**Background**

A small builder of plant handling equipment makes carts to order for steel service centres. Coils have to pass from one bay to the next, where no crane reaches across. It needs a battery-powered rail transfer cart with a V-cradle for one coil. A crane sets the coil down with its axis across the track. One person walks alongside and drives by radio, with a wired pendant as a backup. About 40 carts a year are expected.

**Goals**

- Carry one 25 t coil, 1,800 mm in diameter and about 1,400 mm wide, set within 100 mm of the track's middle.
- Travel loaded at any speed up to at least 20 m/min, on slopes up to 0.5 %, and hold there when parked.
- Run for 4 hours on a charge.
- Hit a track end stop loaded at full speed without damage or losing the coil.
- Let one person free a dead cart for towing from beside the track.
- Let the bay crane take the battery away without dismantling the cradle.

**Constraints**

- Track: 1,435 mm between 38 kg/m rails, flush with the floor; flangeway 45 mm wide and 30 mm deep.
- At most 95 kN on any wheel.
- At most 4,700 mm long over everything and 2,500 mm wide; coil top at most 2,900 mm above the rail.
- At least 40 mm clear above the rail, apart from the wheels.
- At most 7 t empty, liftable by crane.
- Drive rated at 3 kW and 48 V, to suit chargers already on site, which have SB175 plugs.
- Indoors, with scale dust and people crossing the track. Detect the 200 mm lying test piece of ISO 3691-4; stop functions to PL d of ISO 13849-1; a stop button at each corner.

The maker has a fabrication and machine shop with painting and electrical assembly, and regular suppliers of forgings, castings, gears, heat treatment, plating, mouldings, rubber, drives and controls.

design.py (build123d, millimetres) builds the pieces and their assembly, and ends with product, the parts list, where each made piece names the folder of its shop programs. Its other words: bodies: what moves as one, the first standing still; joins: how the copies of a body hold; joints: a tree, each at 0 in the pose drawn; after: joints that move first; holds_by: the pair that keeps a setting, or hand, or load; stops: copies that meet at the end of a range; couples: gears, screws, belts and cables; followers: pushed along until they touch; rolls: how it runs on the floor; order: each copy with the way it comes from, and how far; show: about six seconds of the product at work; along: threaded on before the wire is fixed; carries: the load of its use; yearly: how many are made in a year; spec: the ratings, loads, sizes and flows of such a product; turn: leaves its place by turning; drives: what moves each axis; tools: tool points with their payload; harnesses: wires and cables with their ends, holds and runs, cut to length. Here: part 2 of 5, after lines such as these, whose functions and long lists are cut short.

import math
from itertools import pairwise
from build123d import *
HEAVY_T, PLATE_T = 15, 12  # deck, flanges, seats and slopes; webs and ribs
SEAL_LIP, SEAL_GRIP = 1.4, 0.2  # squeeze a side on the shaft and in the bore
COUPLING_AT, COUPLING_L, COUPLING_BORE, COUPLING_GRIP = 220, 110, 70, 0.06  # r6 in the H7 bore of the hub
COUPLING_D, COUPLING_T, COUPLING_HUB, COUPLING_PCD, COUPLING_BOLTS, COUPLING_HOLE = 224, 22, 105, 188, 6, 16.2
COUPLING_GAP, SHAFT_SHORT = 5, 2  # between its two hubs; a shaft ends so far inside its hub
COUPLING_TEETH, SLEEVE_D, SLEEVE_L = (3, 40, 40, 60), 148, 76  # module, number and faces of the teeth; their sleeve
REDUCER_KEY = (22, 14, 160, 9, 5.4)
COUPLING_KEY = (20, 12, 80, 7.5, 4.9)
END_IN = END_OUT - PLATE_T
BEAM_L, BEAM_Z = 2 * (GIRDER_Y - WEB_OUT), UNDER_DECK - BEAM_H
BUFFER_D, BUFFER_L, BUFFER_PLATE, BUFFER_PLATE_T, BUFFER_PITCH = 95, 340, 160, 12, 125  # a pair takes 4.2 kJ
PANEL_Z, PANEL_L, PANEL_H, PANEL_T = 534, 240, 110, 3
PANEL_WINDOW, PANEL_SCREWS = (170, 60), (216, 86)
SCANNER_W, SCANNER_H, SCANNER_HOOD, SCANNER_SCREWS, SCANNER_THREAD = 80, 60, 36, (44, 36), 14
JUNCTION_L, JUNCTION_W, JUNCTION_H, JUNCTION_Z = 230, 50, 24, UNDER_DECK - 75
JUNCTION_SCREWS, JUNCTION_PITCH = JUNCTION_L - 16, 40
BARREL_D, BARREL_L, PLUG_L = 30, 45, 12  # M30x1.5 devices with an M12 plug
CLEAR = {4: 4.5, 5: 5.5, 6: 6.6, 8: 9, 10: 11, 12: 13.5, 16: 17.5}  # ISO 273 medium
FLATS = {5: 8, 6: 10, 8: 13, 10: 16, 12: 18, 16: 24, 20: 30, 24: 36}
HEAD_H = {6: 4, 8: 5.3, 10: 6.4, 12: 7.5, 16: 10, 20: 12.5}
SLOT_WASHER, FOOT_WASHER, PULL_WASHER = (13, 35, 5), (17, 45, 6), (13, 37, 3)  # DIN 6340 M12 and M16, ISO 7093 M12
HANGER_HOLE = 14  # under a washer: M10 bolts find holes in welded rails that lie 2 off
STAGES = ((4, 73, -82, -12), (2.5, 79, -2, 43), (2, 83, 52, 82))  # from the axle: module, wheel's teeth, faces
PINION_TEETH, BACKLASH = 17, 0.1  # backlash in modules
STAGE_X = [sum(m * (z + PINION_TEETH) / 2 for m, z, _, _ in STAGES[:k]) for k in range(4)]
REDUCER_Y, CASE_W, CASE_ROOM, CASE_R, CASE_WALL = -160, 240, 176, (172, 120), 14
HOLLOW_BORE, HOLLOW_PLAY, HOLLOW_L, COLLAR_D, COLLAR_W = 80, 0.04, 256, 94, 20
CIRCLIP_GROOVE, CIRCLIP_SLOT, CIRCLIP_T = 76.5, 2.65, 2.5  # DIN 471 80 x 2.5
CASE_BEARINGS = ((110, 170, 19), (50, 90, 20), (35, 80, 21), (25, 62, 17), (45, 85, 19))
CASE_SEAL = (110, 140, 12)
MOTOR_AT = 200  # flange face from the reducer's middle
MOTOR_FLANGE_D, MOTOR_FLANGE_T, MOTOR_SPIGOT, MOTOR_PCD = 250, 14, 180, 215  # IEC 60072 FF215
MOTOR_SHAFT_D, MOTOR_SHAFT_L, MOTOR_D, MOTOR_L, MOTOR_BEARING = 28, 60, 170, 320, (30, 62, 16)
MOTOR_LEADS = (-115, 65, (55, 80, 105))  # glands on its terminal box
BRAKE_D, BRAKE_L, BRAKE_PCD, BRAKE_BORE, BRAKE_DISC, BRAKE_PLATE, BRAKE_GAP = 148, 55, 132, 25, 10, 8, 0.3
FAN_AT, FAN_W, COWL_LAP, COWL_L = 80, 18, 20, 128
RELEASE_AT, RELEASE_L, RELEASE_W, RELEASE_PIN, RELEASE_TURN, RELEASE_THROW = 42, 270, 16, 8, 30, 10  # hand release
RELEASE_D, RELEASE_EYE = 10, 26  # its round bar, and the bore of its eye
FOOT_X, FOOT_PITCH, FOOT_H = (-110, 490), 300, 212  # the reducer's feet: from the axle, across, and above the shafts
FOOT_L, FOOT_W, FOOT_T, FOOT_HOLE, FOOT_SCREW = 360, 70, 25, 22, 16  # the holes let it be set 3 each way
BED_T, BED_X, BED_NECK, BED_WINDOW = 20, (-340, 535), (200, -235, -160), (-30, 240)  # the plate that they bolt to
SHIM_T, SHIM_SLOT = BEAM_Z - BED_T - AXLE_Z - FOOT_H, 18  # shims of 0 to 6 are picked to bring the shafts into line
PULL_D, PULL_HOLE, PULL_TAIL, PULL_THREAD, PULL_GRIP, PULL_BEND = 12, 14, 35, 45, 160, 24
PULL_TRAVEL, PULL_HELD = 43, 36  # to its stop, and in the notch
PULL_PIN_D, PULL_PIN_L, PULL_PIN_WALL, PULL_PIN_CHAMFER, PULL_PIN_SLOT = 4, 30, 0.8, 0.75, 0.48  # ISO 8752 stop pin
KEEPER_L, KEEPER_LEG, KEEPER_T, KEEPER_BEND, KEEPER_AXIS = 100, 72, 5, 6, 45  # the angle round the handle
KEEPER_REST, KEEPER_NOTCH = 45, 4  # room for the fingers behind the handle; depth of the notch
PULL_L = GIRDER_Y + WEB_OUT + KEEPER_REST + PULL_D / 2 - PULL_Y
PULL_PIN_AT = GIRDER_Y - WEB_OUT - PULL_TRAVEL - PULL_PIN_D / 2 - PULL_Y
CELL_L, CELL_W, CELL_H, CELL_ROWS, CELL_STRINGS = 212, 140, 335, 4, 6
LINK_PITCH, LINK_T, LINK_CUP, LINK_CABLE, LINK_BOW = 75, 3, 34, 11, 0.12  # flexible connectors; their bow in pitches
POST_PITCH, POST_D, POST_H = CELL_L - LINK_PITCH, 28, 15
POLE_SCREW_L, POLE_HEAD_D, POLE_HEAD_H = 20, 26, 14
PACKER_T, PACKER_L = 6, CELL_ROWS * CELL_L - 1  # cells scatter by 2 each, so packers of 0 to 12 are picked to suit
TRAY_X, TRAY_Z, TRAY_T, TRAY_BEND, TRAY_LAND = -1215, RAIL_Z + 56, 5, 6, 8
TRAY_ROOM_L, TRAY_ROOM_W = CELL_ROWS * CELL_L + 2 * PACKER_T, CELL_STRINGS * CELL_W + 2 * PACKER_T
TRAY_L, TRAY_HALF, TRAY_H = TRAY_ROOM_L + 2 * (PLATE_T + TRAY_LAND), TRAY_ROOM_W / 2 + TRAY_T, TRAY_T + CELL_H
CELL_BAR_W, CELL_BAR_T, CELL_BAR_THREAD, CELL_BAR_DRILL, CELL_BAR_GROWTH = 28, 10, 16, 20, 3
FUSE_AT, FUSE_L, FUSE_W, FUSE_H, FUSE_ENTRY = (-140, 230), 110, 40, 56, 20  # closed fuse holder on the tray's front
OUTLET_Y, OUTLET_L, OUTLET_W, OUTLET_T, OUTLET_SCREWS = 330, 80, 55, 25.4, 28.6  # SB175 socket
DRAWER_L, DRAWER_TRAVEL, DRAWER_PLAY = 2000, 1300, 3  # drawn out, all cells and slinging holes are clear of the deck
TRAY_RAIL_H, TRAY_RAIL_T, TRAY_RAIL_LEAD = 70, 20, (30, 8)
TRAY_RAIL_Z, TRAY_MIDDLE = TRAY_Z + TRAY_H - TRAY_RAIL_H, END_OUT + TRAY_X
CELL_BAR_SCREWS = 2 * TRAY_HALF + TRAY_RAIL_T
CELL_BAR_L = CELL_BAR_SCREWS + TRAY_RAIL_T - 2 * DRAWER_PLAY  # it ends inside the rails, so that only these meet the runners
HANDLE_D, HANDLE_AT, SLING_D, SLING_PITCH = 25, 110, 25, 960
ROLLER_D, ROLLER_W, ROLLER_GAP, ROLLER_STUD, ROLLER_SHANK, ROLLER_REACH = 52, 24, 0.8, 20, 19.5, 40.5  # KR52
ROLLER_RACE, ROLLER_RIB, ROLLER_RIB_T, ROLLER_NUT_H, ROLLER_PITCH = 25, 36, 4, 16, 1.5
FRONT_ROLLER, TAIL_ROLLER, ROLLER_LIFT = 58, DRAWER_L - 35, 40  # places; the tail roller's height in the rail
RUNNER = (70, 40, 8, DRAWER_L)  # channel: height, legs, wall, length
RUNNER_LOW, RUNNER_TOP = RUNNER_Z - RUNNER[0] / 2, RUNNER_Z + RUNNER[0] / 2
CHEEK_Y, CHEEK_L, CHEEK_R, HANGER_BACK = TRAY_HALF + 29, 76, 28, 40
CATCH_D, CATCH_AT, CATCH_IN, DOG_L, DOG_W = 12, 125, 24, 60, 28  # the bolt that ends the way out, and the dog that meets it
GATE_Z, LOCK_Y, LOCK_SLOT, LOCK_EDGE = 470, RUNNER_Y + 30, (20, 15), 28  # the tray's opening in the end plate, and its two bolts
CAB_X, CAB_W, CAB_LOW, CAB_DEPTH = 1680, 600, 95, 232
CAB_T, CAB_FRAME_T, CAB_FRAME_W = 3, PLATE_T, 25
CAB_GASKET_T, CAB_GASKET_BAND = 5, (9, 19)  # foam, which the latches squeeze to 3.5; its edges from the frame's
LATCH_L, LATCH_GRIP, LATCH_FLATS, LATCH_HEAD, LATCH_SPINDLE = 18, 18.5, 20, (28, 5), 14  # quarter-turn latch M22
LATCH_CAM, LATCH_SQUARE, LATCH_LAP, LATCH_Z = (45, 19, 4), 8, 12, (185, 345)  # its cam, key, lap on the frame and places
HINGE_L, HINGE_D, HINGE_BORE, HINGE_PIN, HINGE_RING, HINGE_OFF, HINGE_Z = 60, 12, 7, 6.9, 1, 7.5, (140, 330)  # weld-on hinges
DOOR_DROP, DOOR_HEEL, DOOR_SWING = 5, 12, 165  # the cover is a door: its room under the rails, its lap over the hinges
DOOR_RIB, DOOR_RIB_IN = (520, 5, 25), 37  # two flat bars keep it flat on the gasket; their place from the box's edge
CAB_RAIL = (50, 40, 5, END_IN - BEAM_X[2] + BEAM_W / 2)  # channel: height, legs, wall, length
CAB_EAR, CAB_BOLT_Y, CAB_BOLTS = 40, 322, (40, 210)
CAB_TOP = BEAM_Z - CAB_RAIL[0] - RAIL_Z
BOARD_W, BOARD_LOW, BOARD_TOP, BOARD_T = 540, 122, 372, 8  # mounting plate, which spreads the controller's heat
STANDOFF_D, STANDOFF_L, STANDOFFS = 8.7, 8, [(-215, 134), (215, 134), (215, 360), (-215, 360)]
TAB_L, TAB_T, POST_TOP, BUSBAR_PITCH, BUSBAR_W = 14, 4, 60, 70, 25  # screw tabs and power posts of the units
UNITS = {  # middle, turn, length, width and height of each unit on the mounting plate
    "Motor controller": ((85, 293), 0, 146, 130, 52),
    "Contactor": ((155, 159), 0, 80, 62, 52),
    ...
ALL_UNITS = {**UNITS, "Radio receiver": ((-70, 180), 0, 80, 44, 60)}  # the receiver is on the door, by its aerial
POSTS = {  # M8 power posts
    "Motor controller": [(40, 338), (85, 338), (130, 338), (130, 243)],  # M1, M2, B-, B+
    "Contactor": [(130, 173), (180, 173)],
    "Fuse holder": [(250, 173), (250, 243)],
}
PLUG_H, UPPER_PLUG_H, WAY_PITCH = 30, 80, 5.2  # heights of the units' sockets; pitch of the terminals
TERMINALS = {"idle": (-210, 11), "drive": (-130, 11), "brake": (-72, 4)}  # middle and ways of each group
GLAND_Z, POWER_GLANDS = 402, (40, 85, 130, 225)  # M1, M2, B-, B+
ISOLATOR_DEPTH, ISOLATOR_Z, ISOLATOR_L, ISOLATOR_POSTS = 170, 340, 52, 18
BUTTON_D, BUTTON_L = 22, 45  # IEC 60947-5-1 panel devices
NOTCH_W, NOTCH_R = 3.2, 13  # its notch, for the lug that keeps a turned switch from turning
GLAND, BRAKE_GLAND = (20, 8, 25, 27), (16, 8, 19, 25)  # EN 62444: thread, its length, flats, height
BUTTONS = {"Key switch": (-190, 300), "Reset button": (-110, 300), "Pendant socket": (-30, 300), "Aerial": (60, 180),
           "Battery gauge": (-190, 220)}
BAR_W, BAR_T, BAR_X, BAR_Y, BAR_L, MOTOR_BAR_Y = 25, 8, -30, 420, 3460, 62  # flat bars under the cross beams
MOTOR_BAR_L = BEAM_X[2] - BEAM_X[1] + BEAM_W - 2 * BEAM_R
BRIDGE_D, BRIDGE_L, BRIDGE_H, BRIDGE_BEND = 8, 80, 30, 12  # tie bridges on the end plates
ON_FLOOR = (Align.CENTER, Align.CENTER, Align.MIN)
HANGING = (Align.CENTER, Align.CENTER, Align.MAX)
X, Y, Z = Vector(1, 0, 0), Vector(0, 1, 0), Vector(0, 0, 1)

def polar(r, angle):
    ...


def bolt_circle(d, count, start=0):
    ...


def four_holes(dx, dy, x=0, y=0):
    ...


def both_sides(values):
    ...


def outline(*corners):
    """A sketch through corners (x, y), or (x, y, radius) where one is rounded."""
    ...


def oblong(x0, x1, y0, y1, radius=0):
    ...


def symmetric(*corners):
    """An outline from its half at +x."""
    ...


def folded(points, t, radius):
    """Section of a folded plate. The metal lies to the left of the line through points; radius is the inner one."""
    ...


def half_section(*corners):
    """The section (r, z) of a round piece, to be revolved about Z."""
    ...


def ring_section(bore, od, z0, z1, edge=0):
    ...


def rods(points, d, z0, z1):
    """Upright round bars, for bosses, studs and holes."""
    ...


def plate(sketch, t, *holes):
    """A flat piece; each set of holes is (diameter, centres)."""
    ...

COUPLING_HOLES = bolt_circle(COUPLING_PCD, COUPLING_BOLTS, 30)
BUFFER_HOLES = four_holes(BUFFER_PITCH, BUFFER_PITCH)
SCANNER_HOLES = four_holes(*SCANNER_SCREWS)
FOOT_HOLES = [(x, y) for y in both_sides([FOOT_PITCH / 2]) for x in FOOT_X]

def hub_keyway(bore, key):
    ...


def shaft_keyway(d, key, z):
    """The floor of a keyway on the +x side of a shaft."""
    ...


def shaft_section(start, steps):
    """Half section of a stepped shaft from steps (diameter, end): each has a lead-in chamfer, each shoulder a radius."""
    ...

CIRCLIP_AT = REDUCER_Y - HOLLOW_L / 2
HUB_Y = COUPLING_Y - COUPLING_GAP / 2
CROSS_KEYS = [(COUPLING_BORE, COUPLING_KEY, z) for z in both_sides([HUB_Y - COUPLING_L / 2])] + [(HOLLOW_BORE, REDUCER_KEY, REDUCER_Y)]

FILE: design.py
def cross_steps():  # the driven axle is in three lengths, as the lathe takes 1000
    end, hub, collar = HUB_Y - SHAFT_SHORT, HUB_Y - COUPLING_L, REDUCER_Y + HOLLOW_L / 2
    seat = COUPLING_BORE + COUPLING_GRIP
    return -end, [(seat, -hub), (HOLLOW_BORE - HOLLOW_PLAY, collar), (COLLAR_D, collar + COLLAR_W), (HOLLOW_BORE, hub), (seat, end)]


def make_cross_shaft():
    with BuildPart() as shaft:
        revolve(shaft_section(*cross_steps()), Axis.Z)
        revolve(ring_section(CIRCLIP_GROOVE, COLLAR_D, CIRCLIP_AT - CIRCLIP_SLOT, CIRCLIP_AT), Axis.Z, mode=Mode.SUBTRACT)
        for d, key, z in CROSS_KEYS:
            extrude(shaft_keyway(d, key, z), key[1], mode=Mode.SUBTRACT)
    return shaft.part


# The reducer is bolted to the frame, and its output bearings carry the cross shaft. Each gear coupling has two meshes, so it
# passes torque only, and lets its axle lie 1 degree or 1.7 mm off. With the bolts out, the drive comes down between the wheels.
def make_coupling_hub():  # the crowned teeth are drawn straight
    module, teeth, z0, z1 = COUPLING_TEETH
    with BuildPart() as hub:
        Cylinder(COUPLING_HUB / 2, COUPLING_L, align=ON_FLOOR)
        chamfer(hub.edges().group_by(Axis.Z)[-1], 1.5)
        extrude(Pos(0, 0, z0 - COUPLING_GAP / 2) * gear(module, teeth), z1 - z0, dir=Z)
        with Locations((0, 0, COUPLING_L)):
            CounterSinkHole(COUPLING_BORE / 2, COUPLING_BORE / 2 + 1.5, counter_sink_angle=90)
        extrude(hub_keyway(COUPLING_BORE, COUPLING_KEY), COUPLING_L, mode=Mode.SUBTRACT)
    return hub.part


def make_coupling_sleeve():  # its lip and grease seal are drawn as one
    module, teeth, _, z1 = COUPLING_TEETH
    with BuildPart() as ring:
        revolve(ring_section(COUPLING_HUB + 2, SLEEVE_D, 0, SLEEVE_L, 1), Axis.Z)
        revolve(ring_section(SLEEVE_D - 10, COUPLING_D, 0, COUPLING_T, 1), Axis.Z)
        with Locations(*COUPLING_HOLES):
            Hole(COUPLING_HOLE / 2)
        extrude(gear(module, teeth, backlash=-BACKLASH), z1 + COUPLING_GAP / 2, dir=Z, mode=Mode.SUBTRACT)
    return ring.part


def hull(*circles):
    """The outline round circles (x, y, radius), listed anticlockwise."""
    corners = []
    for (x0, y0, r0), (x1, y1, r1) in zip(circles, circles[1:] + circles[:1]):
        out = math.degrees(math.atan2(y1 - y0, x1 - x0) - math.acos((r0 - r1) / math.hypot(x1 - x0, y1 - y0)))
        corners += [(x + polar(r, out)[0], y + polar(r, out)[1]) for x, y, r in ((x0, y0, r0), (x1, y1, r1))]
    with BuildSketch() as sketch:
        add(outline(*corners))
        for x, y, r in circles:
            with Locations((x, y)):
                Circle(r)
    return sketch.sketch


def make_reducer_bed():
    """Welded under two cross beams; x points from the axle to the motor. The reducer's breather lies below the window."""
    half, (neck, *shoulder) = FOOT_L / 2, BED_NECK
    side = [(BED_X[0], neck / 2, BED_T), (shoulder[0], neck / 2, BED_T), (shoulder[1], half, BED_T), (BED_X[1], half, BED_T)]
    with BuildSketch() as blank:
        add(outline(*side, *[(x, -y, r) for x, y, r in reversed(side)]))
        add(oblong(*BED_WINDOW, -CASE_ROOM / 2, CASE_ROOM / 2, 2 * BED_T), mode=Mode.SUBTRACT)
    return plate(blank.sketch, BED_T, (FOOT_SCREW, FOOT_HOLES))


def make_foot_shim():
    """Slotted, so that it slides in from the side with its screw in place."""
    with BuildPart() as shim:
        with BuildSketch():
            RectangleRounded(FOOT_L - FOOT_PITCH, FOOT_W, 5)
            SlotCenterPoint((FOOT_W, 0), (0, 0), SHIM_SLOT, mode=Mode.SUBTRACT)
        extrude(amount=SHIM_T)
    return shim.part


def sleeve(bore, od, z0, z1, edge=0):
    with BuildPart() as piece:
        revolve(ring_section(bore, od, z0, z1, edge), Axis.Z)
    return piece.part


def make_foot_washer():
    return sleeve(*FOOT_WASHER[:2], 0, FOOT_WASHER[2])


# ================================================================ bought reducer
# x points from the axle to the motor, y up, z along the shafts.
def gear(module, teeth, backlash=BACKLASH):
    """Involute teeth of 20 degrees, one of them at +x."""
    pitch = module * teeth / 2
    base, root, tip = pitch * math.cos(math.radians(20)), pitch - 1.25 * module, pitch + module

    def half_tooth(r):
        involute = [math.tan(a) - a for a in (math.radians(20), math.acos(min(base / r, 1)))]
        return math.degrees((math.pi - backlash) / (2 * teeth) + involute[0] - involute[1])

    flank = (max(base, root), pitch, tip)
    edges = []
    for k in range(teeth):
        mid = k * 360 / teeth
        up, down = ([polar(r, mid + s * half_tooth(r)) for r in (root, *flank)] for s in (-1, 1))
        edges += [Edge.make_three_point_arc(*up[1:]), Edge.make_line(up[3], down[3]), Edge.make_three_point_arc(*down[1:]),
                  Edge.make_line(down[0], polar(root, mid + 360 / teeth - half_tooth(root)))]
        if base > root:
            edges += [Edge.make_line(*up[:2]), Edge.make_line(*down[:2])]
    return Face(Wire(edges))


def toothed(stage, wheel):  # the helical teeth are drawn straight
    module, teeth, z0, z1 = STAGES[stage]
    return Solid.extrude(Pos(0, 0, z0) * gear(module, teeth if wheel else PINION_TEETH), (0, 0, z1 - z0))


def reducer_housing(keep):
    """One half of the iron case, which parts at the height of the shafts. The upper half has the feet."""
    far, room = STAGE_X[3], CASE_ROOM / 2
    lugs = (-CASE_R[0] - 14, far + CASE_R[1] + 14)
    with BuildPart() as case:
        extrude(hull((0, 0, CASE_R[0]), (far, 0, CASE_R[1])), CASE_W / 2, both=True)
        fillet(case.edges().filter_by(Axis.Z, reverse=True), 10)
        extrude(oblong(lugs[0] - 14, lugs[1] + 14, -CASE_WALL, CASE_WALL), room + 10, both=True)
        with Locations(*[Plane((x, 0, z), z_dir=Y) for x in lugs for z in (-70, 0, 70)]):
            Cylinder(9, 2 * CASE_WALL + 20)  # joint screws
        with Locations(Plane((STAGE_X[1] / 2, 0, 0), z_dir=Y)):
            Cylinder(13, 2 * CASE_R[0] + 12)  # breather above, drain plug below
        for x, inward in zip(FOOT_X, (1, -1)):
            extrude(outline((x - inward * CASE_WALL, FOOT_H), (x + inward * CASE_WALL, FOOT_H), (x + inward * FOOT_W, 0),
                            (x - inward * CASE_WALL, 0)), room + CASE_WALL, both=True)
            extrude(oblong(x - FOOT_W / 2, x + FOOT_W / 2, FOOT_H - FOOT_T, FOOT_H), FOOT_L / 2, both=True)
        with Locations(*[Plane((x, FOOT_H, z), z_dir=Y) for x, z in FOOT_HOLES]):
            Cylinder(FOOT_HOLE / 2, FOOT_T, align=HANGING, mode=Mode.SUBTRACT)
        extrude(hull((0, 0, CASE_R[0] - CASE_WALL), (far, 0, CASE_R[1] - CASE_WALL)), room, both=True, mode=Mode.SUBTRACT)
        for x, low, high in zip(STAGE_X, CASE_BEARINGS, (*CASE_BEARINGS[:3], CASE_BEARINGS[4])):
            add(rods([(x, 0)], low[1], -room - low[2], 0) + rods([(x, 0)], high[1], 0, room + high[2]), mode=Mode.SUBTRACT)
        add(rods([(0, 0)], CASE_SEAL[1], -CASE_W, CASE_W) + rods([(far, 0)], 60, 0, CASE_W), mode=Mode.SUBTRACT)
        split(bisect_by=Plane.ZX, keep=keep)
    return case.part


def make_reducer_case():
    return reducer_housing(Keep.BOTTOM)


def make_reducer_lid():
    return reducer_housing(Keep.TOP)


MOTOR_HOLES = bolt_circle(MOTOR_PCD, 4, 45)


def make_reducer_flange():
    back, rim, spigot, seal = CASE_W / 2 - MOTOR_AT, MOTOR_FLANGE_D / 2, MOTOR_SPIGOT / 2, CASE_BEARINGS[4][0] / 2 + 0.5
    with BuildPart() as flange:
        revolve(half_section((30, back), (65, back), (65, -20, 12), (rim, -20), (rim, 0), (spigot, 0), (spigot, -5),
                             (seal, -5), (seal, -15), (30, -15)), Axis.Z)
        add(rods(MOTOR_HOLES, 12, -20, 0), mode=Mode.SUBTRACT)
    return flange.part


def gear_shaft(bearing, half, bore=0):
    """A shaft with a journal and a shoulder for each of its two bearings."""
    r, room = bearing[0] / 2 - 0.02, CASE_ROOM / 2 - 0.1
    side = [(bore / 2, half), (r, half), (r, room), (r + 5, room), (r + 5, room - 4), (r, room - 4)]
    return half_section(*side, *[(a, -z) for a, z in reversed(side)])


def make_output_gear():
    _, _, z0, z1 = STAGES[0]
    with BuildPart() as shaft:
        add(toothed(0, True))
        for z in (z0, z1):
            revolve(ring_section(140, 245, z - 22, z + 22, 5), Axis.Z, mode=Mode.SUBTRACT)
        revolve(gear_shaft(CASE_BEARINGS[0], HOLLOW_L / 2), Axis.Z)
        with Locations(*[Plane((0, 0, s * HOLLOW_L / 2), z_dir=s * Z) for s in (-1, 1)]):
            CounterSinkHole(HOLLOW_BORE / 2, HOLLOW_BORE / 2 + 1.5, counter_sink_angle=90)
        extrude(Rot(0, 0, 180) * hub_keyway(HOLLOW_BORE, REDUCER_KEY), HOLLOW_L / 2, both=True, mode=Mode.SUBTRACT)
    return shaft.part


def countershaft(k):
    with BuildPart() as shaft:
        revolve(gear_shaft(CASE_BEARINGS[k], CASE_ROOM / 2 + CASE_BEARINGS[k][2] - 1), Axis.Z)
        add([toothed(k - 1, False), toothed(k, True)])
    return shaft.part


def make_slow_countershaft():
    return countershaft(1)


def make_fast_countershaft():
    return countershaft(2)


def make_input_pinion():
    tail, neck, room = CASE_BEARINGS[3][0] / 2 - 0.02, CASE_BEARINGS[4][0] / 2 - 0.02, CASE_ROOM / 2 - 0.1
    floor, end = MOTOR_AT - MOTOR_SHAFT_L - 2, MOTOR_AT - 6
    with BuildPart() as shaft:
        revolve(half_section((0, -room - 16), (tail, -room - 16), (tail, -room), (tail + 4, -room), (tail + 4, 4 - room),
                             (tail, 4 - room), (tail, room - 4), (neck + 4, room - 4), (neck + 4, room), (neck, room), (neck, end),
                             (MOTOR_SHAFT_D / 2, end), (MOTOR_SHAFT_D / 2, floor), (0, floor)), Axis.Z)
        add(toothed(2, False))
        extrude(Pos(0, 0, floor) * oblong(0, MOTOR_SHAFT_D / 2 + 3.3, -4, 4), MOTOR_SHAFT_L, mode=Mode.SUBTRACT)
    return shaft.part


def ball_bearing(bore, od, width):
    with BuildPart() as bearing:
        revolve(ring_section(bore, od, 0, width, 1), Axis.Z)
        for z in (0, width):
            revolve(ring_section(0.7 * bore + 0.3 * od, 0.3 * bore + 0.7 * od, z - 1, z + 1), Axis.Z, mode=Mode.SUBTRACT)
    return bearing.part


def make_output_bearing():
    return ball_bearing(*CASE_BEARINGS[0])


def make_slow_bearing():
    return ball_bearing(*CASE_BEARINGS[1])


def make_fast_bearing():
    return ball_bearing(*CASE_BEARINGS[2])


def make_pinion_tail_bearing():
    return ball_bearing(*CASE_BEARINGS[3])


def make_pinion_neck_bearing():
    return ball_bearing(*CASE_BEARINGS[4])


def lip_seal(shaft, bore, width):
    """Its back lies on z = 0; the sprung lip points to the grease. Lip and jacket are drawn unsqueezed."""
    a, b = shaft / 2 - SEAL_LIP, bore / 2 + SEAL_GRIP
    with BuildPart() as seal:
        revolve(half_section((a + 2.5, 0), (b - 0.7, 0), (b, 1.2), (b, width), (b - 2.5, width), (b - 2.5, 3), (a + 4, 3),
                             (a + 4, width - 1), (a + 2.5, width - 1), (a, width - 3), (a, width - 4), (a + 2.5, 3)), Axis.Z)
    return seal.part


def make_reducer_seal():
    return lip_seal(*CASE_SEAL)


# ================================================================ bought brake motor
def make_motor_stator():
    r, rim, spigot, seat = MOTOR_D / 2, MOTOR_FLANGE_D / 2, MOTOR_SPIGOT / 2 - 0.02, MOTOR_BEARING[1] / 2
    shield = 6 + MOTOR_BEARING[2]
    x, y, leads = MOTOR_LEADS
    with BuildPart() as stator:
        with Locations((x + 5, 0, leads[1])):
            Box(70, 2 * y - 40, 95)  # terminal box
        fillet(stator.edges().filter_by(Axis.X), 8)
        with Locations(*[Plane((x, 0, z), z_dir=Y) for z in leads]):
            Cylinder(10, y, align=ON_FLOOR)
        revolve(half_section((17, -4), (spigot, -4), (spigot, 0), (rim, 0), (rim, MOTOR_FLANGE_T), (r, MOTOR_FLANGE_T, 5),
                             (r, MOTOR_L), (17, MOTOR_L), (17, MOTOR_L - 6), (seat, MOTOR_L - 6), (seat, MOTOR_L - shield),
                             (r - 8, MOTOR_L - shield), (r - 8, 210), (63, 210), (63, 50), (r - 8, 50),  # magnets
                             (r - 8, shield), (seat, shield), (seat, 6), (17, 6)), Axis.Z)
        with Locations((0, 0, 255)), PolarLocations(60.5, 4, 45):
            Box(40, 16, 30)  # brushes in their holders
        with Locations((0, 0, 210)), PolarLocations(r, 16, 11.25):
            Box(16, 4, 150)  # cooling fins
        add(rods(MOTOR_HOLES, CLEAR[12], 0, MOTOR_FLANGE_T), mode=Mode.SUBTRACT)
    return stator.part


def make_motor_rotor():
    journal, shield = MOTOR_BEARING[0] - 0.04, 6.1 + MOTOR_BEARING[2]
    with BuildPart() as rotor:
        for d, z0, z1 in ((MOTOR_SHAFT_D - 0.02, -MOTOR_SHAFT_L, 0), (journal, 0, MOTOR_L), (38, shield, MOTOR_L - shield),
                          (104, 32, 228), (124, 50, 210), (80, 232, 278),  # windings, core, commutator
                          (BRAKE_BORE, MOTOR_L, MOTOR_L + FAN_AT + FAN_W)):
            add(rods([(0, 0)], d, z0, z1))
        extrude(Pos(0, 0, 5 - MOTOR_SHAFT_L) * oblong(0, MOTOR_SHAFT_D / 2 + 3, -4, 4), MOTOR_SHAFT_L - 15)  # keys
        extrude(Pos(0, 0, MOTOR_L + 2) * oblong(0, BRAKE_BORE / 2 + 3, -4, 4), 20)
    return rotor.part


def make_motor_bearing():
    return ball_bearing(*MOTOR_BEARING)


def make_brake_disc():
    with BuildPart() as disc:
        Cylinder(BRAKE_PCD / 2 - 7, BRAKE_DISC, align=ON_FLOOR)
        Cylinder(21, 25, align=ON_FLOOR)  # hub
        Hole(BRAKE_BORE / 2)
        extrude(oblong(0, BRAKE_BORE / 2 + 3.3, -4, 4), 25, mode=Mode.SUBTRACT)
    return disc.part


def make_brake_plate():
    with BuildPart() as armature:
        revolve(ring_section(44, BRAKE_D - 1, BRAKE_DISC, BRAKE_DISC + BRAKE_PLATE), Axis.Z)
        add(rods(bolt_circle(BRAKE_PCD, 3, 90), 11.2, 0, BRAKE_L), mode=Mode.SUBTRACT)  # it slides on the sleeves
    return armature.part


RELEASE_PIVOT = Pos(0, 0, RELEASE_AT) * Rot(0, 0, RELEASE_TURN)


def make_brake_magnet():
    """Holds the coil and the springs that press the plate on the disc."""
    with BuildPart() as magnet:
        revolve(ring_section(44, BRAKE_D, BRAKE_DISC + BRAKE_PLATE + BRAKE_GAP, BRAKE_L, 1), Axis.Z)
        add(rods(bolt_circle(BRAKE_PCD, 3, 90), 11, 0, BRAKE_L + 4))  # sleeves and screws
        add(rods(bolt_circle(70, 6), 10, BRAKE_DISC + BRAKE_PLATE, BRAKE_L - 1))  # springs
        with Locations(RELEASE_PIVOT), GridLocations(0, BRAKE_D, 1, 2):
            Cylinder(RELEASE_PIN / 2, 14, rotation=(90, 0, 0))  # trunnions of the hand release
    return magnet.part


def make_release_lever():  # its two draw bolts to the brake plate and their return springs are not drawn
    """Drawn 7 degrees toward the fan by about 100 N on its eye, it lifts the brake; let go, it springs back."""
    yoke = BRAKE_D / 2 + 1
    with BuildPart() as lever:
        with BuildSketch():
            Circle(yoke + 5)
            Circle(yoke, mode=Mode.SUBTRACT)
            add(oblong(-RELEASE_W / 2 - 2, BRAKE_D, -BRAKE_D, BRAKE_D), mode=Mode.INTERSECT)
        extrude(amount=RELEASE_W / 2, both=True)
        with Locations(Plane.YZ.offset(yoke + 2)):
            Cylinder(RELEASE_D / 2 - 0.5, RELEASE_L - (RELEASE_EYE + RELEASE_D) / 2 - yoke - 2, align=ON_FLOOR)
        with Locations((RELEASE_L, 0)):
            Torus((RELEASE_EYE + RELEASE_D) / 2, RELEASE_D / 2)
        Cylinder(RELEASE_PIN / 2 + 0.05, 2 * BRAKE_D, rotation=(90, 0, 0), mode=Mode.SUBTRACT)
    return lever.part


def make_motor_fan():
    with BuildPart() as fan:
        Cylinder(BRAKE_D / 2, 2, align=ON_FLOOR)
        Cylinder(20, FAN_W, align=ON_FLOOR)
        with PolarLocations(45, 7):
            Box(56, 2, FAN_W, align=ON_FLOOR)
        Hole(BRAKE_BORE / 2)
    return fan.part


def make_fan_cowl():
    with BuildPart() as cowl:
        Cylinder(MOTOR_D / 2 + 1.5, COWL_L, align=ON_FLOOR)
        fillet(cowl.edges().group_by(Axis.Z)[-1], 8)
        offset(amount=-1.5, openings=cowl.faces().sort_by(Axis.Z)[0])
        with Locations((0, 0, COWL_L)), PolarLocations(48, 12):
            Box(44, 8, 6, mode=Mode.SUBTRACT)  # air in
        with Locations((0, 0, 32)), PolarLocations(MOTOR_D / 2, 12):
            Box(10, 26, 12, mode=Mode.SUBTRACT)  # air out
        with Locations(Pos(0, 0, COWL_LAP) * RELEASE_PIVOT * Pos(MOTOR_D / 2, 0, 8)):
            Box(10, 14, 34, mode=Mode.SUBTRACT)  # for the hand release
    return cowl.part


# ================================================================ pull rod of the hand release
# It is worked from beside the cart, clear of the track. Pulled and turned level, its handle lies in the keeper's notch and holds
# the brake off for towing. Knocked down, it runs back into the slot, and the brake is on.
def make_pull_rod():
    with BuildPart() as rod:
        with BuildLine(Plane.XZ) as path:
            FilletPolyline((0, -PULL_TAIL), (0, PULL_L), (PULL_GRIP, PULL_L), radius=PULL_BEND)
        with BuildSketch(Plane.XY.offset(-PULL_TAIL)):
            Circle(PULL_D / 2)
        sweep(path=path.line)
        chamfer([rod.edges().sort_by(Axis.Z)[0], rod.edges().sort_by(Axis.X)[-1]], 1)
        with Locations(Plane((0, 0, PULL_PIN_AT), z_dir=X)):
            Cylinder(PULL_PIN_D / 2, 2 * PULL_D, mode=Mode.SUBTRACT)
    return rod.part


def make_rod_keeper():
    """An angle that stands out from the web at x = 0, with the slot in its floor and the notch in its side."""
    r, gate = PULL_HOLE / 2, KEEPER_REST + PULL_HELD + KEEPER_NOTCH
    with BuildPart() as keeper:
        extrude(Plane.YZ * folded([(0, KEEPER_LEG), (0, 0), (KEEPER_LEG, 0)], KEEPER_T, KEEPER_BEND), KEEPER_L)
        with Locations((gate, 0, 0)):
            Box(KEEPER_L, KEEPER_AXIS + r, KEEPER_AXIS + r, align=Align.MIN, mode=Mode.SUBTRACT)
        for leg, floor in ((Plane.XY, KEEPER_REST), (Plane.XZ, KEEPER_REST + PULL_HELD)):
            with BuildSketch(leg):
                SlotCenterPoint((KEEPER_L, KEEPER_AXIS), (floor + r, KEEPER_AXIS), 2 * r)
            extrude(amount=KEEPER_T, both=True, mode=Mode.SUBTRACT)
    return keeper.part


def make_pull_washer():
    return sleeve(*PULL_WASHER[:2], 0, PULL_WASHER[2])


def make_pull_pin():
    """Meets the inner web before a hard pull can strain the brake's lever."""
    with BuildPart() as pin:
        with Locations((0, 0, -PULL_PIN_L / 2)):
            Cylinder(PULL_PIN_D / 2, PULL_PIN_L)
            chamfer(pin.edges().filter_by(GeomType.CIRCLE), PULL_PIN_CHAMFER, 0.5 * PULL_PIN_WALL)
            Cylinder(PULL_PIN_D / 2 - PULL_PIN_WALL, PULL_PIN_L, mode=Mode.SUBTRACT)
        with Locations((0, -PULL_PIN_D / 2, -PULL_PIN_L / 2)):
            Box(PULL_PIN_SLOT, PULL_PIN_D, PULL_PIN_L, mode=Mode.SUBTRACT)
    return pin.part


# ================================================================ battery
# The tray is a drawer: each rail rides on a roller at the runner's mouth, and has a roller on its tail that runs in the runner.
CELL_BAR_HOLES = four_holes(2 * CELL_L, CELL_BAR_SCREWS)
CELL_BAR_SEATS = [Plane((TRAY_MIDDLE + x, TRAY_RAIL_H, TRAY_RAIL_T / 2), z_dir=Y) for x in both_sides([CELL_L])]
FUSE_HOLES = [(FUSE_AT[0] + x, FUSE_AT[1]) for x in both_sides([(FUSE_L + TAB_L) / 2])]
RUNNER_HOLES = [(CATCH_AT - DRAWER_L / 2, CATCH_IN)]
CELL_POSTS = [(-POST_PITCH / 2, 0), (POST_PITCH / 2, 0)]


def make_battery_tray():
    with BuildPart() as tray:
        with BuildSketch(Plane.YZ):
            add(folded([(-TRAY_HALF, TRAY_H), (-TRAY_HALF, 0), (TRAY_HALF, 0), (TRAY_HALF, TRAY_H)], TRAY_T, TRAY_BEND))
        extrude(amount=TRAY_L / 2, both=True)
        with Locations(*four_holes(2 * CELL_L, 4 * CELL_W)):
            Hole(10)  # drains
    return tray.part


def tray_end(t, *holes):
    return plate(symmetric((TRAY_ROOM_W / 2, TRAY_T, TRAY_BEND + 1), (TRAY_ROOM_W / 2, TRAY_H)), t, *holes)


def make_tray_front():
    return tray_end(PLATE_T, (5, FUSE_HOLES))


def make_tray_back():
    return tray_end(TRAY_T)


def make_tray_rail():
    """From its nose at x = 0. The ramp under its tail leads it on to the front roller; a crane takes the tray by the two large holes."""
    run, rise = TRAY_RAIL_LEAD
    with BuildPart() as rail:
        extrude(outline((0, 0), (DRAWER_L - run, 0), (DRAWER_L, rise), (DRAWER_L, TRAY_RAIL_H), (0, TRAY_RAIL_H)), TRAY_RAIL_T)
        with Locations((TRAY_MIDDLE, TRAY_RAIL_H / 2)), GridLocations(SLING_PITCH, 0, 2, 1):
            Hole(SLING_D / 2)
        with Locations((TAIL_ROLLER, ROLLER_LIFT)):
            Hole(ROLLER_STUD / 2)
        with Locations(*CELL_BAR_SEATS):
            Cylinder(4, CELL_BAR_THREAD, align=HANGING, mode=Mode.SUBTRACT)
            Cylinder(3.4, CELL_BAR_DRILL, align=HANGING, mode=Mode.SUBTRACT)
    return rail.part


def make_tray_handle():
    with BuildPart() as handle:
        Cylinder(HANDLE_D / 2, 2 * TRAY_HALF)
    return handle.part


def make_tray_lug():
    """On a rail's nose: it stops the tray at home on the end plate, and is bolted there."""
    half = TRAY_RAIL_H / 2 + PLATE_T / 2
    with BuildPart() as lug:
        with BuildSketch():
            add(oblong(TRAY_HALF - LOCK_Y - PLATE_T, LOCK_EDGE, -half, half, 6))
            SlotOverall(*LOCK_SLOT, mode=Mode.SUBTRACT)
        extrude(amount=PLATE_T)
    return lug.part


def make_tray_dog():
    """Runs inside the runner, and meets the catch bolt when the tray is right out."""
    return plate(outline((0, 0), (DOG_L, 0), (DOG_L, DOG_W / 2), (DOG_L / 2, DOG_W), (0, DOG_W)), TRAY_RAIL_T)

def make_roller_cheek():
    top = RUNNER_LOW - TRAY_RAIL_Z + ROLLER_D / 2
    return plate(symmetric((CHEEK_R, -CHEEK_R, CHEEK_R - 5), (CHEEK_L / 2, top)), TRAY_RAIL_T, (ROLLER_STUD, [(0, 0)]))


def make_runner_hanger():
    """Hangs a runner from a cross beam, low enough for a spanner to swing over it on the bearing box's upper nut."""
    legs = RUNNER[1] - RUNNER[2]
    return plate(outline((0, RUNNER_LOW), (HANGER_BACK / 2, RUNNER_LOW), (HANGER_BACK, RUNNER_TOP), (HANGER_BACK, BEAM_Z),
                         (-legs, BEAM_Z), (-legs, RUNNER_TOP), (0, RUNNER_TOP)), PLATE_T)


def make_roller_stud():
    top = ROLLER_W + 2 * ROLLER_GAP
    with BuildPart() as stud:
        Cylinder(ROLLER_STUD / 2, ROLLER_REACH, align=HANGING)
        chamfer(stud.edges().group_by(Axis.Z)[0], 1)
        Cylinder(ROLLER_RIB / 2, top, align=ON_FLOOR)
        revolve(ring_section(ROLLER_RACE, ROLLER_D, ROLLER_RIB_T, top - ROLLER_RIB_T), Axis.Z, mode=Mode.SUBTRACT)
        with BuildSketch(Plane.XY.offset(top)):
            RegularPolygon(5, 6, major_radius=False)
        extrude(amount=-6, mode=Mode.SUBTRACT)
    return stud.part


def make_track_roller():
    top = ROLLER_W + 2 * ROLLER_GAP
    with BuildPart() as roller:
        revolve(ring_section(ROLLER_RIB + 0.4, ROLLER_D, ROLLER_GAP, top - ROLLER_GAP, 1), Axis.Z)
        revolve(ring_section(ROLLER_RACE + 0.05, ROLLER_D - 4, ROLLER_RIB_T + 0.1, top - ROLLER_RIB_T - 0.1), Axis.Z)
    return roller.part


def make_roller_nut():
    return thin_nut(ROLLER_STUD, FLATS[ROLLER_STUD], ROLLER_NUT_H)


def make_tray_washer():
    return sleeve(*SLOT_WASHER[:2], 0, SLOT_WASHER[2])


def channel(height, legs, wall, length, holes=(), bolt=10, through=False):
    """Along x, lying on its back, with bolt holes in the leg at -y or through both."""
    with BuildPart() as bar:
        with BuildSketch(Plane.YZ):
            add(oblong(-height / 2, height / 2, 0, legs))
            add(oblong(wall - height / 2, height / 2 - wall, wall, legs), mode=Mode.SUBTRACT)
        extrude(amount=length / 2, both=True)
        if holes:
            with BuildSketch(Plane.XZ), Locations(*holes):
                Circle(CLEAR[bolt] / 2)
            extrude(amount=height / 2, both=through, mode=Mode.SUBTRACT)
    return bar.part


def make_tray_runner():
    return channel(*RUNNER, RUNNER_HOLES, bolt=CATCH_D, through=True)


def make_cell_packer():
    return plate(symmetric((PACKER_L / 2, 0, 2 * TRAY_BEND), (PACKER_L / 2, CELL_H - TRAY_BEND)), PACKER_T)


def make_cell_bar():
    """Holds two rows of cells down in the tray. Its forked ends let the plastic grow with heat."""
    with BuildPart() as bar:
        with BuildSketch():
            RectangleRounded(CELL_BAR_W, CELL_BAR_L, 3)
            with GridLocations(0, CELL_BAR_L, 1, 2):
                SlotCenterToCenter(CELL_BAR_L - CELL_BAR_SCREWS + CELL_BAR_GROWTH, CLEAR[8], rotation=90, mode=Mode.SUBTRACT)
        extrude(amount=CELL_BAR_T)
    return bar.part


def make_cell():
    with BuildPart() as cell:
        Box(CELL_L, CELL_W, CELL_H, align=ON_FLOOR)
        chamfer(cell.edges().group_by(Axis.Z)[0], TRAY_BEND)
        add(rods(CELL_POSTS, POST_D, CELL_H, CELL_H + POST_H) + rods([(0, 0)], 40, CELL_H, CELL_H + 20))  # posts, valve
        add(rods(CELL_POSTS, 10, CELL_H + POST_H - 22, CELL_H + POST_H), mode=Mode.SUBTRACT)
    return cell.part


def link(pitch):  # the copper and the rubber that is moulded round it are drawn as one
    """A bowed cable between two eyes, each in a cup that shuts round the post and the screw's head."""
    eyes = [(-pitch / 2, 0), (pitch / 2, 0)]
    with BuildPart() as connector:
        with BuildLine(Plane.XY.offset(LINK_T)) as path:
            ThreePointArc(eyes[0], (0, LINK_BOW * pitch), eyes[1])
        with BuildSketch(Plane(path.line @ 0, x_dir=Z, z_dir=path.line % 0)):
            Circle(LINK_CABLE / 2)
        sweep(path=path.line)
        add(rods(eyes, LINK_CUP, -4, LINK_T + 7))
        for d, z0, z1 in ((POST_D + 0.4, -4, 0), (CLEAR[10], 0, LINK_T), (POLE_HEAD_D + 0.4, LINK_T, LINK_T + 7)):
            add(rods(eyes, d, z0, z1), mode=Mode.SUBTRACT)
    return connector.part


def make_cell_link():
    return link(LINK_PITCH)


def make_string_link():
    return link(CELL_W)


def make_cell_screw():
    with BuildPart() as screw:
        Cylinder(5, POLE_SCREW_L, align=HANGING)
        chamfer(screw.edges().group_by(Axis.Z)[0], 0.6)
        Cylinder(POLE_HEAD_D / 2, POLE_HEAD_H / 2, align=ON_FLOOR)
        add(hexagon(22, POLE_HEAD_H / 2, POLE_HEAD_H))
    return screw.part


def make_busbar():
    with BuildPart() as bar:
        with BuildSketch():
            SlotCenterToCenter(BUSBAR_PITCH, BUSBAR_W)
            with GridLocations(BUSBAR_PITCH, 0, 2, 1):
                Circle(CLEAR[8] / 2, mode=Mode.SUBTRACT)
        extrude(amount=LINK_T)
    return bar.part


def make_battery_fuse():  # base, fuse link and lid are drawn as one
    with BuildPart() as holder:
        extrude(oblong(-FUSE_L / 2, FUSE_L / 2, -FUSE_W / 2, FUSE_W / 2, 3), FUSE_H)
        chamfer(holder.edges().group_by(Axis.Z)[-1], 2)
        Box(FUSE_L + 2 * TAB_L, 20, TAB_T, align=ON_FLOOR)
        with GridLocations(FUSE_L + TAB_L, 0, 2, 1):
            Hole(CLEAR[5] / 2)
        with Locations((0, 0, PLUG_H)), GridLocations(FUSE_L, 0, 2, 1):
            Box(2 * FUSE_ENTRY, 15, 15, mode=Mode.SUBTRACT)  # box terminals
    return holder.part


def make_battery_socket():
    """Takes the battery's SB175 plug, at -x. The charger takes that same plug, so the cart can't drive off on charge."""
    with BuildPart() as socket:
        Box(OUTLET_L, OUTLET_W, OUTLET_T, align=ON_FLOOR)
        fillet(socket.edges().filter_by(Axis.X), 2)
        with Locations((-OUTLET_L / 2, 0, OUTLET_T / 2)), GridLocations(0, 26, 1, 2):
            Box(45, 24, 21, mode=Mode.SUBTRACT)  # a chamber for each pole
            Box(23, 14, 3, align=(Align.MIN, Align.CENTER, Align.MAX))  # and its contact
        with GridLocations(0, OUTLET_SCREWS, 1, 2):
            Hole(CLEAR[6] / 2)
    return socket.part


# ================================================================ control box
# Drawn lying on its back: x is the cart's y, y is the height, z points to the cover.
LATCH_HOLES = [(CAB_W / 2 - CAB_FRAME_W + LATCH_LAP - LATCH_CAM[0], z) for z in LATCH_Z]
CAB_RAIL_X = END_IN - CAB_RAIL[3] / 2
CAB_RAIL_HOLES = [(x, CAB_BOLT_Y - CAB_W / 2) for x in both_sides([CAB_X + depth - CAB_RAIL_X for depth in CAB_BOLTS])]
BOARD_FACE = STANDOFF_L + BOARD_T
ROOF_GLANDS = [Plane((TERMINALS[end][0], CAB_TOP, BOARD_FACE + PLUG_H), x_dir=X, z_dir=Y) for end in ("drive", "idle")]
CAB_EARS = [Plane((y, CAB_TOP - CAB_T, depth), x_dir=Z, z_dir=-Y) for y in both_sides([CAB_BOLT_Y]) for depth in CAB_BOLTS]
TAB_HOLES = [(y + polar(s * (length + TAB_L) / 2, turn)[0], z + polar(s * (length + TAB_L) / 2, turn)[1])
             for (y, z), turn, length, _, _ in ALL_UNITS.values() for s in (-1, 1)]
UNIT_SCREWS, DOOR_STUDS = TAB_HOLES[:2 * len(UNITS)], TAB_HOLES[2 * len(UNITS):]


def make_box_shell():
    """Floor, back and roof in one; the roof's ears bolt under the rails."""
    with BuildPart() as shell:
        with BuildSketch(Plane.YZ):
            add(folded([(CAB_LOW, CAB_DEPTH), (CAB_LOW, 0), (CAB_TOP, 0), (CAB_TOP, CAB_DEPTH)], CAB_T, CAB_T))
        extrude(amount=CAB_W / 2, both=True)
        with Locations((0, CAB_TOP - CAB_T / 2, CAB_DEPTH)):
            Box(CAB_W + 2 * CAB_EAR, CAB_T, CAB_DEPTH - CAB_EAR / 2, align=HANGING)
        for d, places in ((HANGER_HOLE, CAB_EARS), (GLAND[0] + 0.5, ROOF_GLANDS), (GLAND[0] + 0.5, [(y, GLAND_Z) for y in POWER_GLANDS]),
                          (BRAKE_GLAND[0] + 0.5, [(TERMINALS["brake"][0], GLAND_Z)]), (STANDOFF_D, STANDOFFS)):
            with Locations(*places):
                Cylinder(d / 2, 2 * CAB_T, mode=Mode.SUBTRACT)
    return shell.part


def make_box_near_side():
    low, top = CAB_LOW + CAB_T, CAB_TOP - CAB_T
    return plate(outline((CAB_T, low, CAB_T + 0.5), (CAB_DEPTH, low), (CAB_DEPTH, top), (CAB_T, top, CAB_T + 0.5)), CAB_T)


def notch(play=0):
    """The notch at +x of a 22 mm panel hole; with play, the lug that lies in it."""
    return oblong(0, NOTCH_R - play, play - NOTCH_W / 2, NOTCH_W / 2 - play)


def make_box_far_side():
    with BuildPart() as side:
        add(make_box_near_side())
        with BuildSketch(), Locations((ISOLATOR_DEPTH, ISOLATOR_Z)):
            Circle(BUTTON_D / 2 + 0.25)
            add(notch(), rotation=90)
        extrude(amount=CAB_T, mode=Mode.SUBTRACT)
    return side.part


def box_band(outer, inner):  # a band round the box's mouth, with its edges so far inside the box's
    with BuildSketch() as band:
        for inset, radius, mode in ((outer, CAB_T, Mode.ADD), (inner, 5, Mode.SUBTRACT)):
            add(oblong(inset - CAB_W / 2, CAB_W / 2 - inset, CAB_LOW + inset, CAB_TOP - inset, radius), mode=mode)
    return band.sketch


def make_box_frame():
    return plate(box_band(0, CAB_FRAME_W), CAB_FRAME_T)


def make_box_gasket():
    return plate(box_band(*CAB_GASKET_BAND), CAB_GASKET_T)


def latch_barrel(play=0):
    """The section of a latch's barrel, whose flats keep it from turning; with play, its hole."""
    with BuildSketch() as section:
        Circle(BUTTON_D / 2 + play)
        Rectangle(2 * BUTTON_D, LATCH_FLATS + 2 * play, mode=Mode.INTERSECT)
    return section.sketch


def make_box_cover():
    """A door, hinged at the near side and shut by two latches."""
    with BuildSketch() as blank:
        add(oblong(-CAB_W / 2 - DOOR_HEEL, CAB_W / 2, CAB_LOW, CAB_TOP - DOOR_DROP, CAB_T))
        with Locations(*BUTTONS.values()):
            Circle(BUTTON_D / 2 + 0.25, mode=Mode.SUBTRACT)
        with Locations(BUTTONS["Key switch"]):
            add(notch(), mode=Mode.SUBTRACT)
        with Locations(*LATCH_HOLES):
            add(latch_barrel(0.25), mode=Mode.SUBTRACT)
    return plate(blank.sketch, PANEL_T, (5, DOOR_STUDS))


def make_door_rib():
    with BuildPart() as bar:
        Box(*DOOR_RIB)
    return bar.part


def make_hinge_knuckle():  # of drop section: it is welded by the land at +x, and its barrel stands clear
    with BuildPart() as knuckle:
        with BuildSketch():
            Circle(HINGE_D / 2)
            add(outline((0, 0), polar(HINGE_D / 2, -50), (HINGE_OFF, -1.5), (HINGE_OFF, 1.5), polar(HINGE_D / 2, 50)))
            Circle(HINGE_BORE / 2, mode=Mode.SUBTRACT)
        extrude(amount=(HINGE_L - HINGE_RING) / 2)
    return knuckle.part


def make_hinge_ring():
    return sleeve(HINGE_BORE, HINGE_D, -HINGE_RING / 2, HINGE_RING / 2)


def make_hinge_pin():  # a knurl under its head holds it in the door's knuckle; driven out from below, it frees the door
    r, knurl, head, half = HINGE_PIN / 2, HINGE_BORE / 2 + 0.02, HINGE_D / 2, HINGE_L / 2
    with BuildPart() as pin:
        revolve(half_section((0, -half), (r - 1, -half), (r, 1 - half), (r, half - HINGE_D), (knurl, half - HINGE_D + 1), (knurl, half),
                             (head, half), (head, half + 4, 3), (0, half + 4)), Axis.Z)
    return pin.part


def make_latch_housing():
    head, height = LATCH_HEAD
    with BuildPart() as housing:
        revolve(half_section((0, 0), (head / 2, 0), (head / 2, height, 3), (0, height)), Axis.Z)
        extrude(latch_barrel(), -LATCH_L)
        with Locations((0, 0, height)):
            CounterBoreHole(LATCH_SPINDLE / 2 + 0.05, LATCH_SPINDLE / 2 + 1.55, 2 * height)
    return housing.part


def make_latch_spindle():  # the square at the front takes the key, that at the back the cam
    height = LATCH_HEAD[1]
    with BuildPart() as spindle:
        add(rods([(0, 0)], LATCH_SPINDLE, -LATCH_GRIP, -height) + rods([(0, 0)], LATCH_SPINDLE + 3, -height, 2 - height))
        with BuildSketch(Plane.XY.offset(height)):
            Rectangle(LATCH_SQUARE, LATCH_SQUARE)
        extrude(amount=-height - LATCH_GRIP - LATCH_CAM[2])
    return spindle.part


def make_latch_cam():  # its bevelled edges ride on to the frame; its screw is drawn as one with it
    length, width, t = LATCH_CAM
    with BuildPart() as cam:
        extrude(Plane.YZ.offset(-width / 2) * symmetric((width / 2, -t), (width / 2, -t / 2), (width / 4, 0)), length + width / 2)
        Box(LATCH_SQUARE, LATCH_SQUARE, t, align=HANGING, mode=Mode.SUBTRACT)
        add([*rods([(0, 0)], LATCH_SPINDLE, -t - 1, -t), hexagon(FLATS[6], -t - 1 - HEAD_H[6], -t - 1)])
    return cam.part


def make_door_stud():
    with BuildPart() as stud:
        Cylinder(2.5, 16, align=ON_FLOOR)
        chamfer(stud.edges().group_by(Axis.Z)[-1], 0.6)
    return stud.part


def make_box_rail():
    return channel(*CAB_RAIL, CAB_RAIL_HOLES)


def make_mounting_plate():
    return plate(oblong(-BOARD_W / 2, BOARD_W / 2, BOARD_LOW, BOARD_TOP, 5), BOARD_T, (CLEAR[6], STANDOFFS), (5, UNIT_SCREWS))


def make_signal_panel():
    return plate(oblong(-PANEL_L / 2, PANEL_L / 2, -PANEL_H / 2, PANEL_H / 2, 6), PANEL_T, (CLEAR[6], four_holes(*PANEL_SCREWS)),
                 (BARREL_D + 0.5, [(0, 0)]))


# ================================================================ cable ways
def flat_bar(length):
    with BuildPart() as bar:
        Box(length, BAR_W, BAR_T)
    return bar.part


def make_cable_bar():
    return flat_bar(BAR_L)


def make_motor_cable_bar():
    return flat_bar(MOTOR_BAR_L)


def make_tie_bridge():
    half = BRIDGE_L / 2
    with BuildPart() as bridge:
        with BuildLine(Plane.XZ) as path:
            FilletPolyline((-half, 0), (-half, BRIDGE_H), (half, BRIDGE_H), (half, 0), radius=BRIDGE_BEND)
        with BuildSketch(), Locations((-half, 0)):
            Circle(BRIDGE_D / 2)
        sweep(path=path.line)
    return bridge.part


# ================================================================ bought electrics
def unit(name, top_ways=0, side_plug=None, tiers=(PLUG_H,)):
    """A unit in the control box: two screw tabs, its power posts, and 5.08 headers on top or a Mini-Fit one at the side."""
    (y, z), turn, length, width, height = ALL_UNITS[name]
    posts = [tuple(Vector(a - y, b - z).rotate(Axis.Z, -turn))[:2] for a, b in POSTS.get(name, [])]
    with BuildPart() as case:
        extrude(oblong(-length / 2, length / 2, -width / 2, width / 2, 3), height)
        Box(length + 2 * TAB_L, 20, TAB_T, align=ON_FLOOR)
        with GridLocations(length + TAB_L, 0, 2, 1):
            Hole(CLEAR[5] / 2)
        if posts:
            add(rods(posts, 20, height, POST_TOP))
            add(rods(posts, 8, POST_TOP - 18, POST_TOP), mode=Mode.SUBTRACT)
        if top_ways:
            with Locations(*[(0, width / 2, tier) for tier in tiers]):
                Box(5.08 * top_ways + 0.5, 17, 15.4, mode=Mode.SUBTRACT)
        if side_plug:
            with Locations((-length / 2, 0, PLUG_H)):
                Box(19, *side_plug, mode=Mode.SUBTRACT)
    return case.part


def make_motor_controller():
    return unit("Motor controller", side_plug=(26.8, 10))


def make_contactor():
    return unit("Contactor", side_plug=(10, 10))


def make_fuse_holder():
    return unit("Fuse holder")


def make_safety_relay():
    return unit("Safety relay", top_ways=14, tiers=(PLUG_H, UPPER_PLUG_H))


def make_radio_receiver():
    with BuildPart() as receiver:
        add(unit("Radio receiver", top_ways=14))
        with Locations((0, 0, ALL_UNITS["Radio receiver"][4])):
            Cylinder(4.2, 9, mode=Mode.SUBTRACT)
            Cylinder(3, 4.5, align=HANGING)  # SMA socket
    return receiver.part


def make_converter():
    return unit("Converter", top_ways=4)


def make_brake_relay():
    return unit("Brake relay", top_ways=4)


def make_terminal_rail():
    """Three groups of through terminals on a 35 mm rail."""
    (middle, _), _, length, width, height = UNITS["Terminal rail"]
    with BuildPart() as rail:
        Box(length + 2 * TAB_L, 35, TAB_T, align=ON_FLOOR)
        with GridLocations(length + TAB_L, 0, 2, 1):
            Hole(CLEAR[5] / 2)
        for y, ways in TERMINALS.values():
            with Locations((y - middle, 0)):
                Box(ways * WAY_PITCH + 8, width, height, align=ON_FLOOR)
            with Locations((y - middle, 0, PLUG_H)), GridLocations(WAY_PITCH, width, ways, 2):
                Box(4.2, 20, 4.4, mode=Mode.SUBTRACT)
    return rail.part


def make_tie_mount():
    with BuildPart() as mount:
        Box(20, 20, 2, align=ON_FLOOR)
        Box(10, 6, 6, align=ON_FLOOR)
        with Locations((0, 0, 2)):
            Box(5, 6, 2, align=ON_FLOOR, mode=Mode.SUBTRACT)
    return mount.part


def make_isolator():
    """Its neck passes through the wall, whose outer face is z = 0."""
    posts = [(-ISOLATOR_POSTS, 0), (ISOLATOR_POSTS, 0)]
    with BuildPart() as switch:
        add(rods([(0, 0)], 64, 8 - ISOLATOR_L, -CAB_T) + rods([(0, 0)], BUTTON_D, -CAB_T, 14))
        extrude(Pos(0, 0, -CAB_T) * notch(0.3), CAB_T - 0.5)
        add(rods(posts, 20, -ISOLATOR_L, 8 - ISOLATOR_L))
        add(rods(posts, 8, -ISOLATOR_L, 18 - ISOLATOR_L), mode=Mode.SUBTRACT)
        Box(10, 10, 14, align=ON_FLOOR, mode=Mode.SUBTRACT)
    return switch.part


def make_isolator_key():  # a bayonet holds it, which is not drawn
    with BuildPart() as key:
        Box(10, 10, 20, align=ON_FLOOR)
        extrude(Pos(0, 0, 16) * oblong(-28, 28, -6, 6, 5), 20)
    return key.part


def panel_device(barrel, length, front, plug=False):
    """A threaded barrel behind the panel's face at z = 0. front: the section of what stands before it."""
    with BuildPart() as device:
        revolve(half_section((0, -length), (barrel / 2, -length), (barrel / 2, 0), *front), Axis.Z)
        if plug:
            add(rods([(0, 0)], 12, -length - PLUG_L, -length))
    return device.part


def make_key_switch():
    with BuildPart() as switch:
        add(panel_device(BUTTON_D, BUTTON_L, [(15, 0), (15, 10, 2), (9, 10), (9, 18), (0, 18)]))
        extrude(Plane.YZ * oblong(-10, 10, 16, 40, 6), 1, both=True)  # key
        extrude(notch(0.3), 0.5 - PANEL_T)
    return switch.part


def make_reset_button():
    return panel_device(BUTTON_D, BUTTON_L, [(15, 0), (15, 12, 2), (12, 12), (12, 10), (0, 10)])


def make_pendant_socket():
    return panel_device(BUTTON_D, BUTTON_L, [(15, 0), (15, 4), (9, 4), (9, 16), (6, 16), (6, 6), (0, 6)])


def make_bridge_plug():
    """Joins pins 1-2 and 3-4 of the pendant socket, in place of the pendant's stop button, while the cart runs by radio alone."""
    with BuildPart() as plug:
        revolve(half_section((9, 6), (13, 6), (13, 20), (10, 22), (10, 36, 3), (0, 36), (0, 8), (5.8, 8), (5.8, 16), (9, 16)), Axis.Z)
    return plug.part


def make_battery_gauge():
    return panel_device(BUTTON_D, BUTTON_L, [(15, 0), (15, 8, 1), (13, 8), (13, 7), (0, 7)])


def make_aerial():
    return panel_device(BUTTON_D, BUTTON_L / 3, [(24, 0), (22, 18, 8), (0, 18)])


def make_stop_button():
    return panel_device(BARREL_D, BARREL_L, [(30, 0), (30, 14, 4), (10, 14), (10, 30), (0, 30)], plug=True)


def make_stop_mushroom():
    with BuildPart() as head:
        revolve(half_section((10, 22), (20, 22), (20, 40, 9), (0, 40), (0, 30), (10, 30)), Axis.Z)
    return head.part


def make_beacon():
    return panel_device(BARREL_D, BARREL_L, [(25, 0), (25, 42, 22), (0, 42)], plug=True)


def make_obstacle_sensor():
    """A laser scanner, hood down. Its field is set 1300 to each side of the track and 1500 ahead; the loaded cart stops in 400.

    No part of the cart lies ahead of its axis at that height, so nothing is blanked. The field's far corner is 2540 away.
    """
    with BuildPart() as scanner:
        Box(SCANNER_W, SCANNER_H, SCANNER_W, align=ON_FLOOR)
        fillet(scanner.edges().filter_by(Axis.Y).group_by(Axis.Z)[-1], 12)
        with Locations(Plane((0, -SCANNER_H / 2, SCANNER_W / 2), z_dir=-Y)):
            Cone(SCANNER_W / 2 - 3, SCANNER_W / 2 - 8, SCANNER_HOOD, align=ON_FLOOR)
        Cylinder(6, PLUG_L, align=HANGING)
        add(rods(SCANNER_HOLES, 5, 0, SCANNER_THREAD), mode=Mode.SUBTRACT)
    return scanner.part


JUNCTION_PORTS = [((k - 2) * JUNCTION_PITCH, 0) for k in range(5)]  # stop, limit switch, beacon, obstacle sensor, stop


def make_junction_box():
    """Puts both stop buttons in series, channel by channel, and passes on limit switch and scanner; the trunk cable leaves at +x."""
    with BuildPart() as junction:
        extrude(oblong(-JUNCTION_L / 2, JUNCTION_L / 2, -JUNCTION_W / 2, JUNCTION_W / 2, 8), PANEL_T)
        extrude(oblong(16 - JUNCTION_L / 2, JUNCTION_L / 2 - 16, -JUNCTION_W / 2, JUNCTION_W / 2, 4), JUNCTION_H)
        add(rods(JUNCTION_PORTS, 12, JUNCTION_H, JUNCTION_H + PLUG_L))
        with GridLocations(JUNCTION_SCREWS, 0, 2, 1):
            Hole(CLEAR[6] / 2)
    return junction.part


def hexagon(flats, z0, z1):
    """A hexagon prism with its corners turned off at both ends."""
    r, corner = flats / 2, 0.6 * flats
    with BuildPart() as prism:
        with BuildSketch(Plane.XY.offset(z0)):
            RegularPolygon(r, 6, major_radius=False)
        extrude(amount=z1 - z0)
        drop = min(0.07 * flats, (z1 - z0) / 4)
        revolve(half_section((0, z0), (0.96 * r, z0), (corner, z0 + drop), (corner, z1 - drop), (0.96 * r, z1), (0, z1)),
                Axis.Z, mode=Mode.INTERSECT)
    return prism.part


def gland(thread, length, flats, height, cable):  # sealing ring, body, seal and dome nut are one solid, shut on the cable
    dome = 0.64 * height
    with BuildPart() as body:
        add([*rods([(0, 0)], flats, 0, 1), hexagon(flats, 1, height / 4), hexagon(flats, height / 4 + 1, dome)])
        revolve(half_section((0, -length), (thread / 2, -length), (thread / 2, dome), (0.47 * flats, dome),
                             (0.47 * flats, height, 5), (0, height)), Axis.Z)
        Hole(cable / 2)
    return body.part


def make_gland():
    return gland(*GLAND, cable=9)


def make_power_gland():
    return gland(*GLAND, cable=10.3)


def make_brake_gland():
    return gland(*BRAKE_GLAND, cable=7.3)


def thin_nut(thread, flats, height):
    with BuildPart() as piece:
        add(hexagon(flats, 0, height))
        Hole(thread / 2)
    return piece.part


def make_gland_nut():
    return thin_nut(GLAND[0], 24, 3)


def make_brake_gland_nut():
    return thin_nut(BRAKE_GLAND[0], 19, 2.8)


def make_button_nut():
    return thin_nut(BUTTON_D, 27, 6)


def make_latch_nut():
    return thin_nut(BUTTON_D, 27, 5)


def make_barrel_nut():
    return thin_nut(BARREL_D, 36, 6)


# ================================================================ standard parts
def make_buffer_plate():
    half = BUFFER_PLATE / 2
    return plate(oblong(-half, half, -half, half, 10), BUFFER_PLATE_T, (CLEAR[12], BUFFER_HOLES))
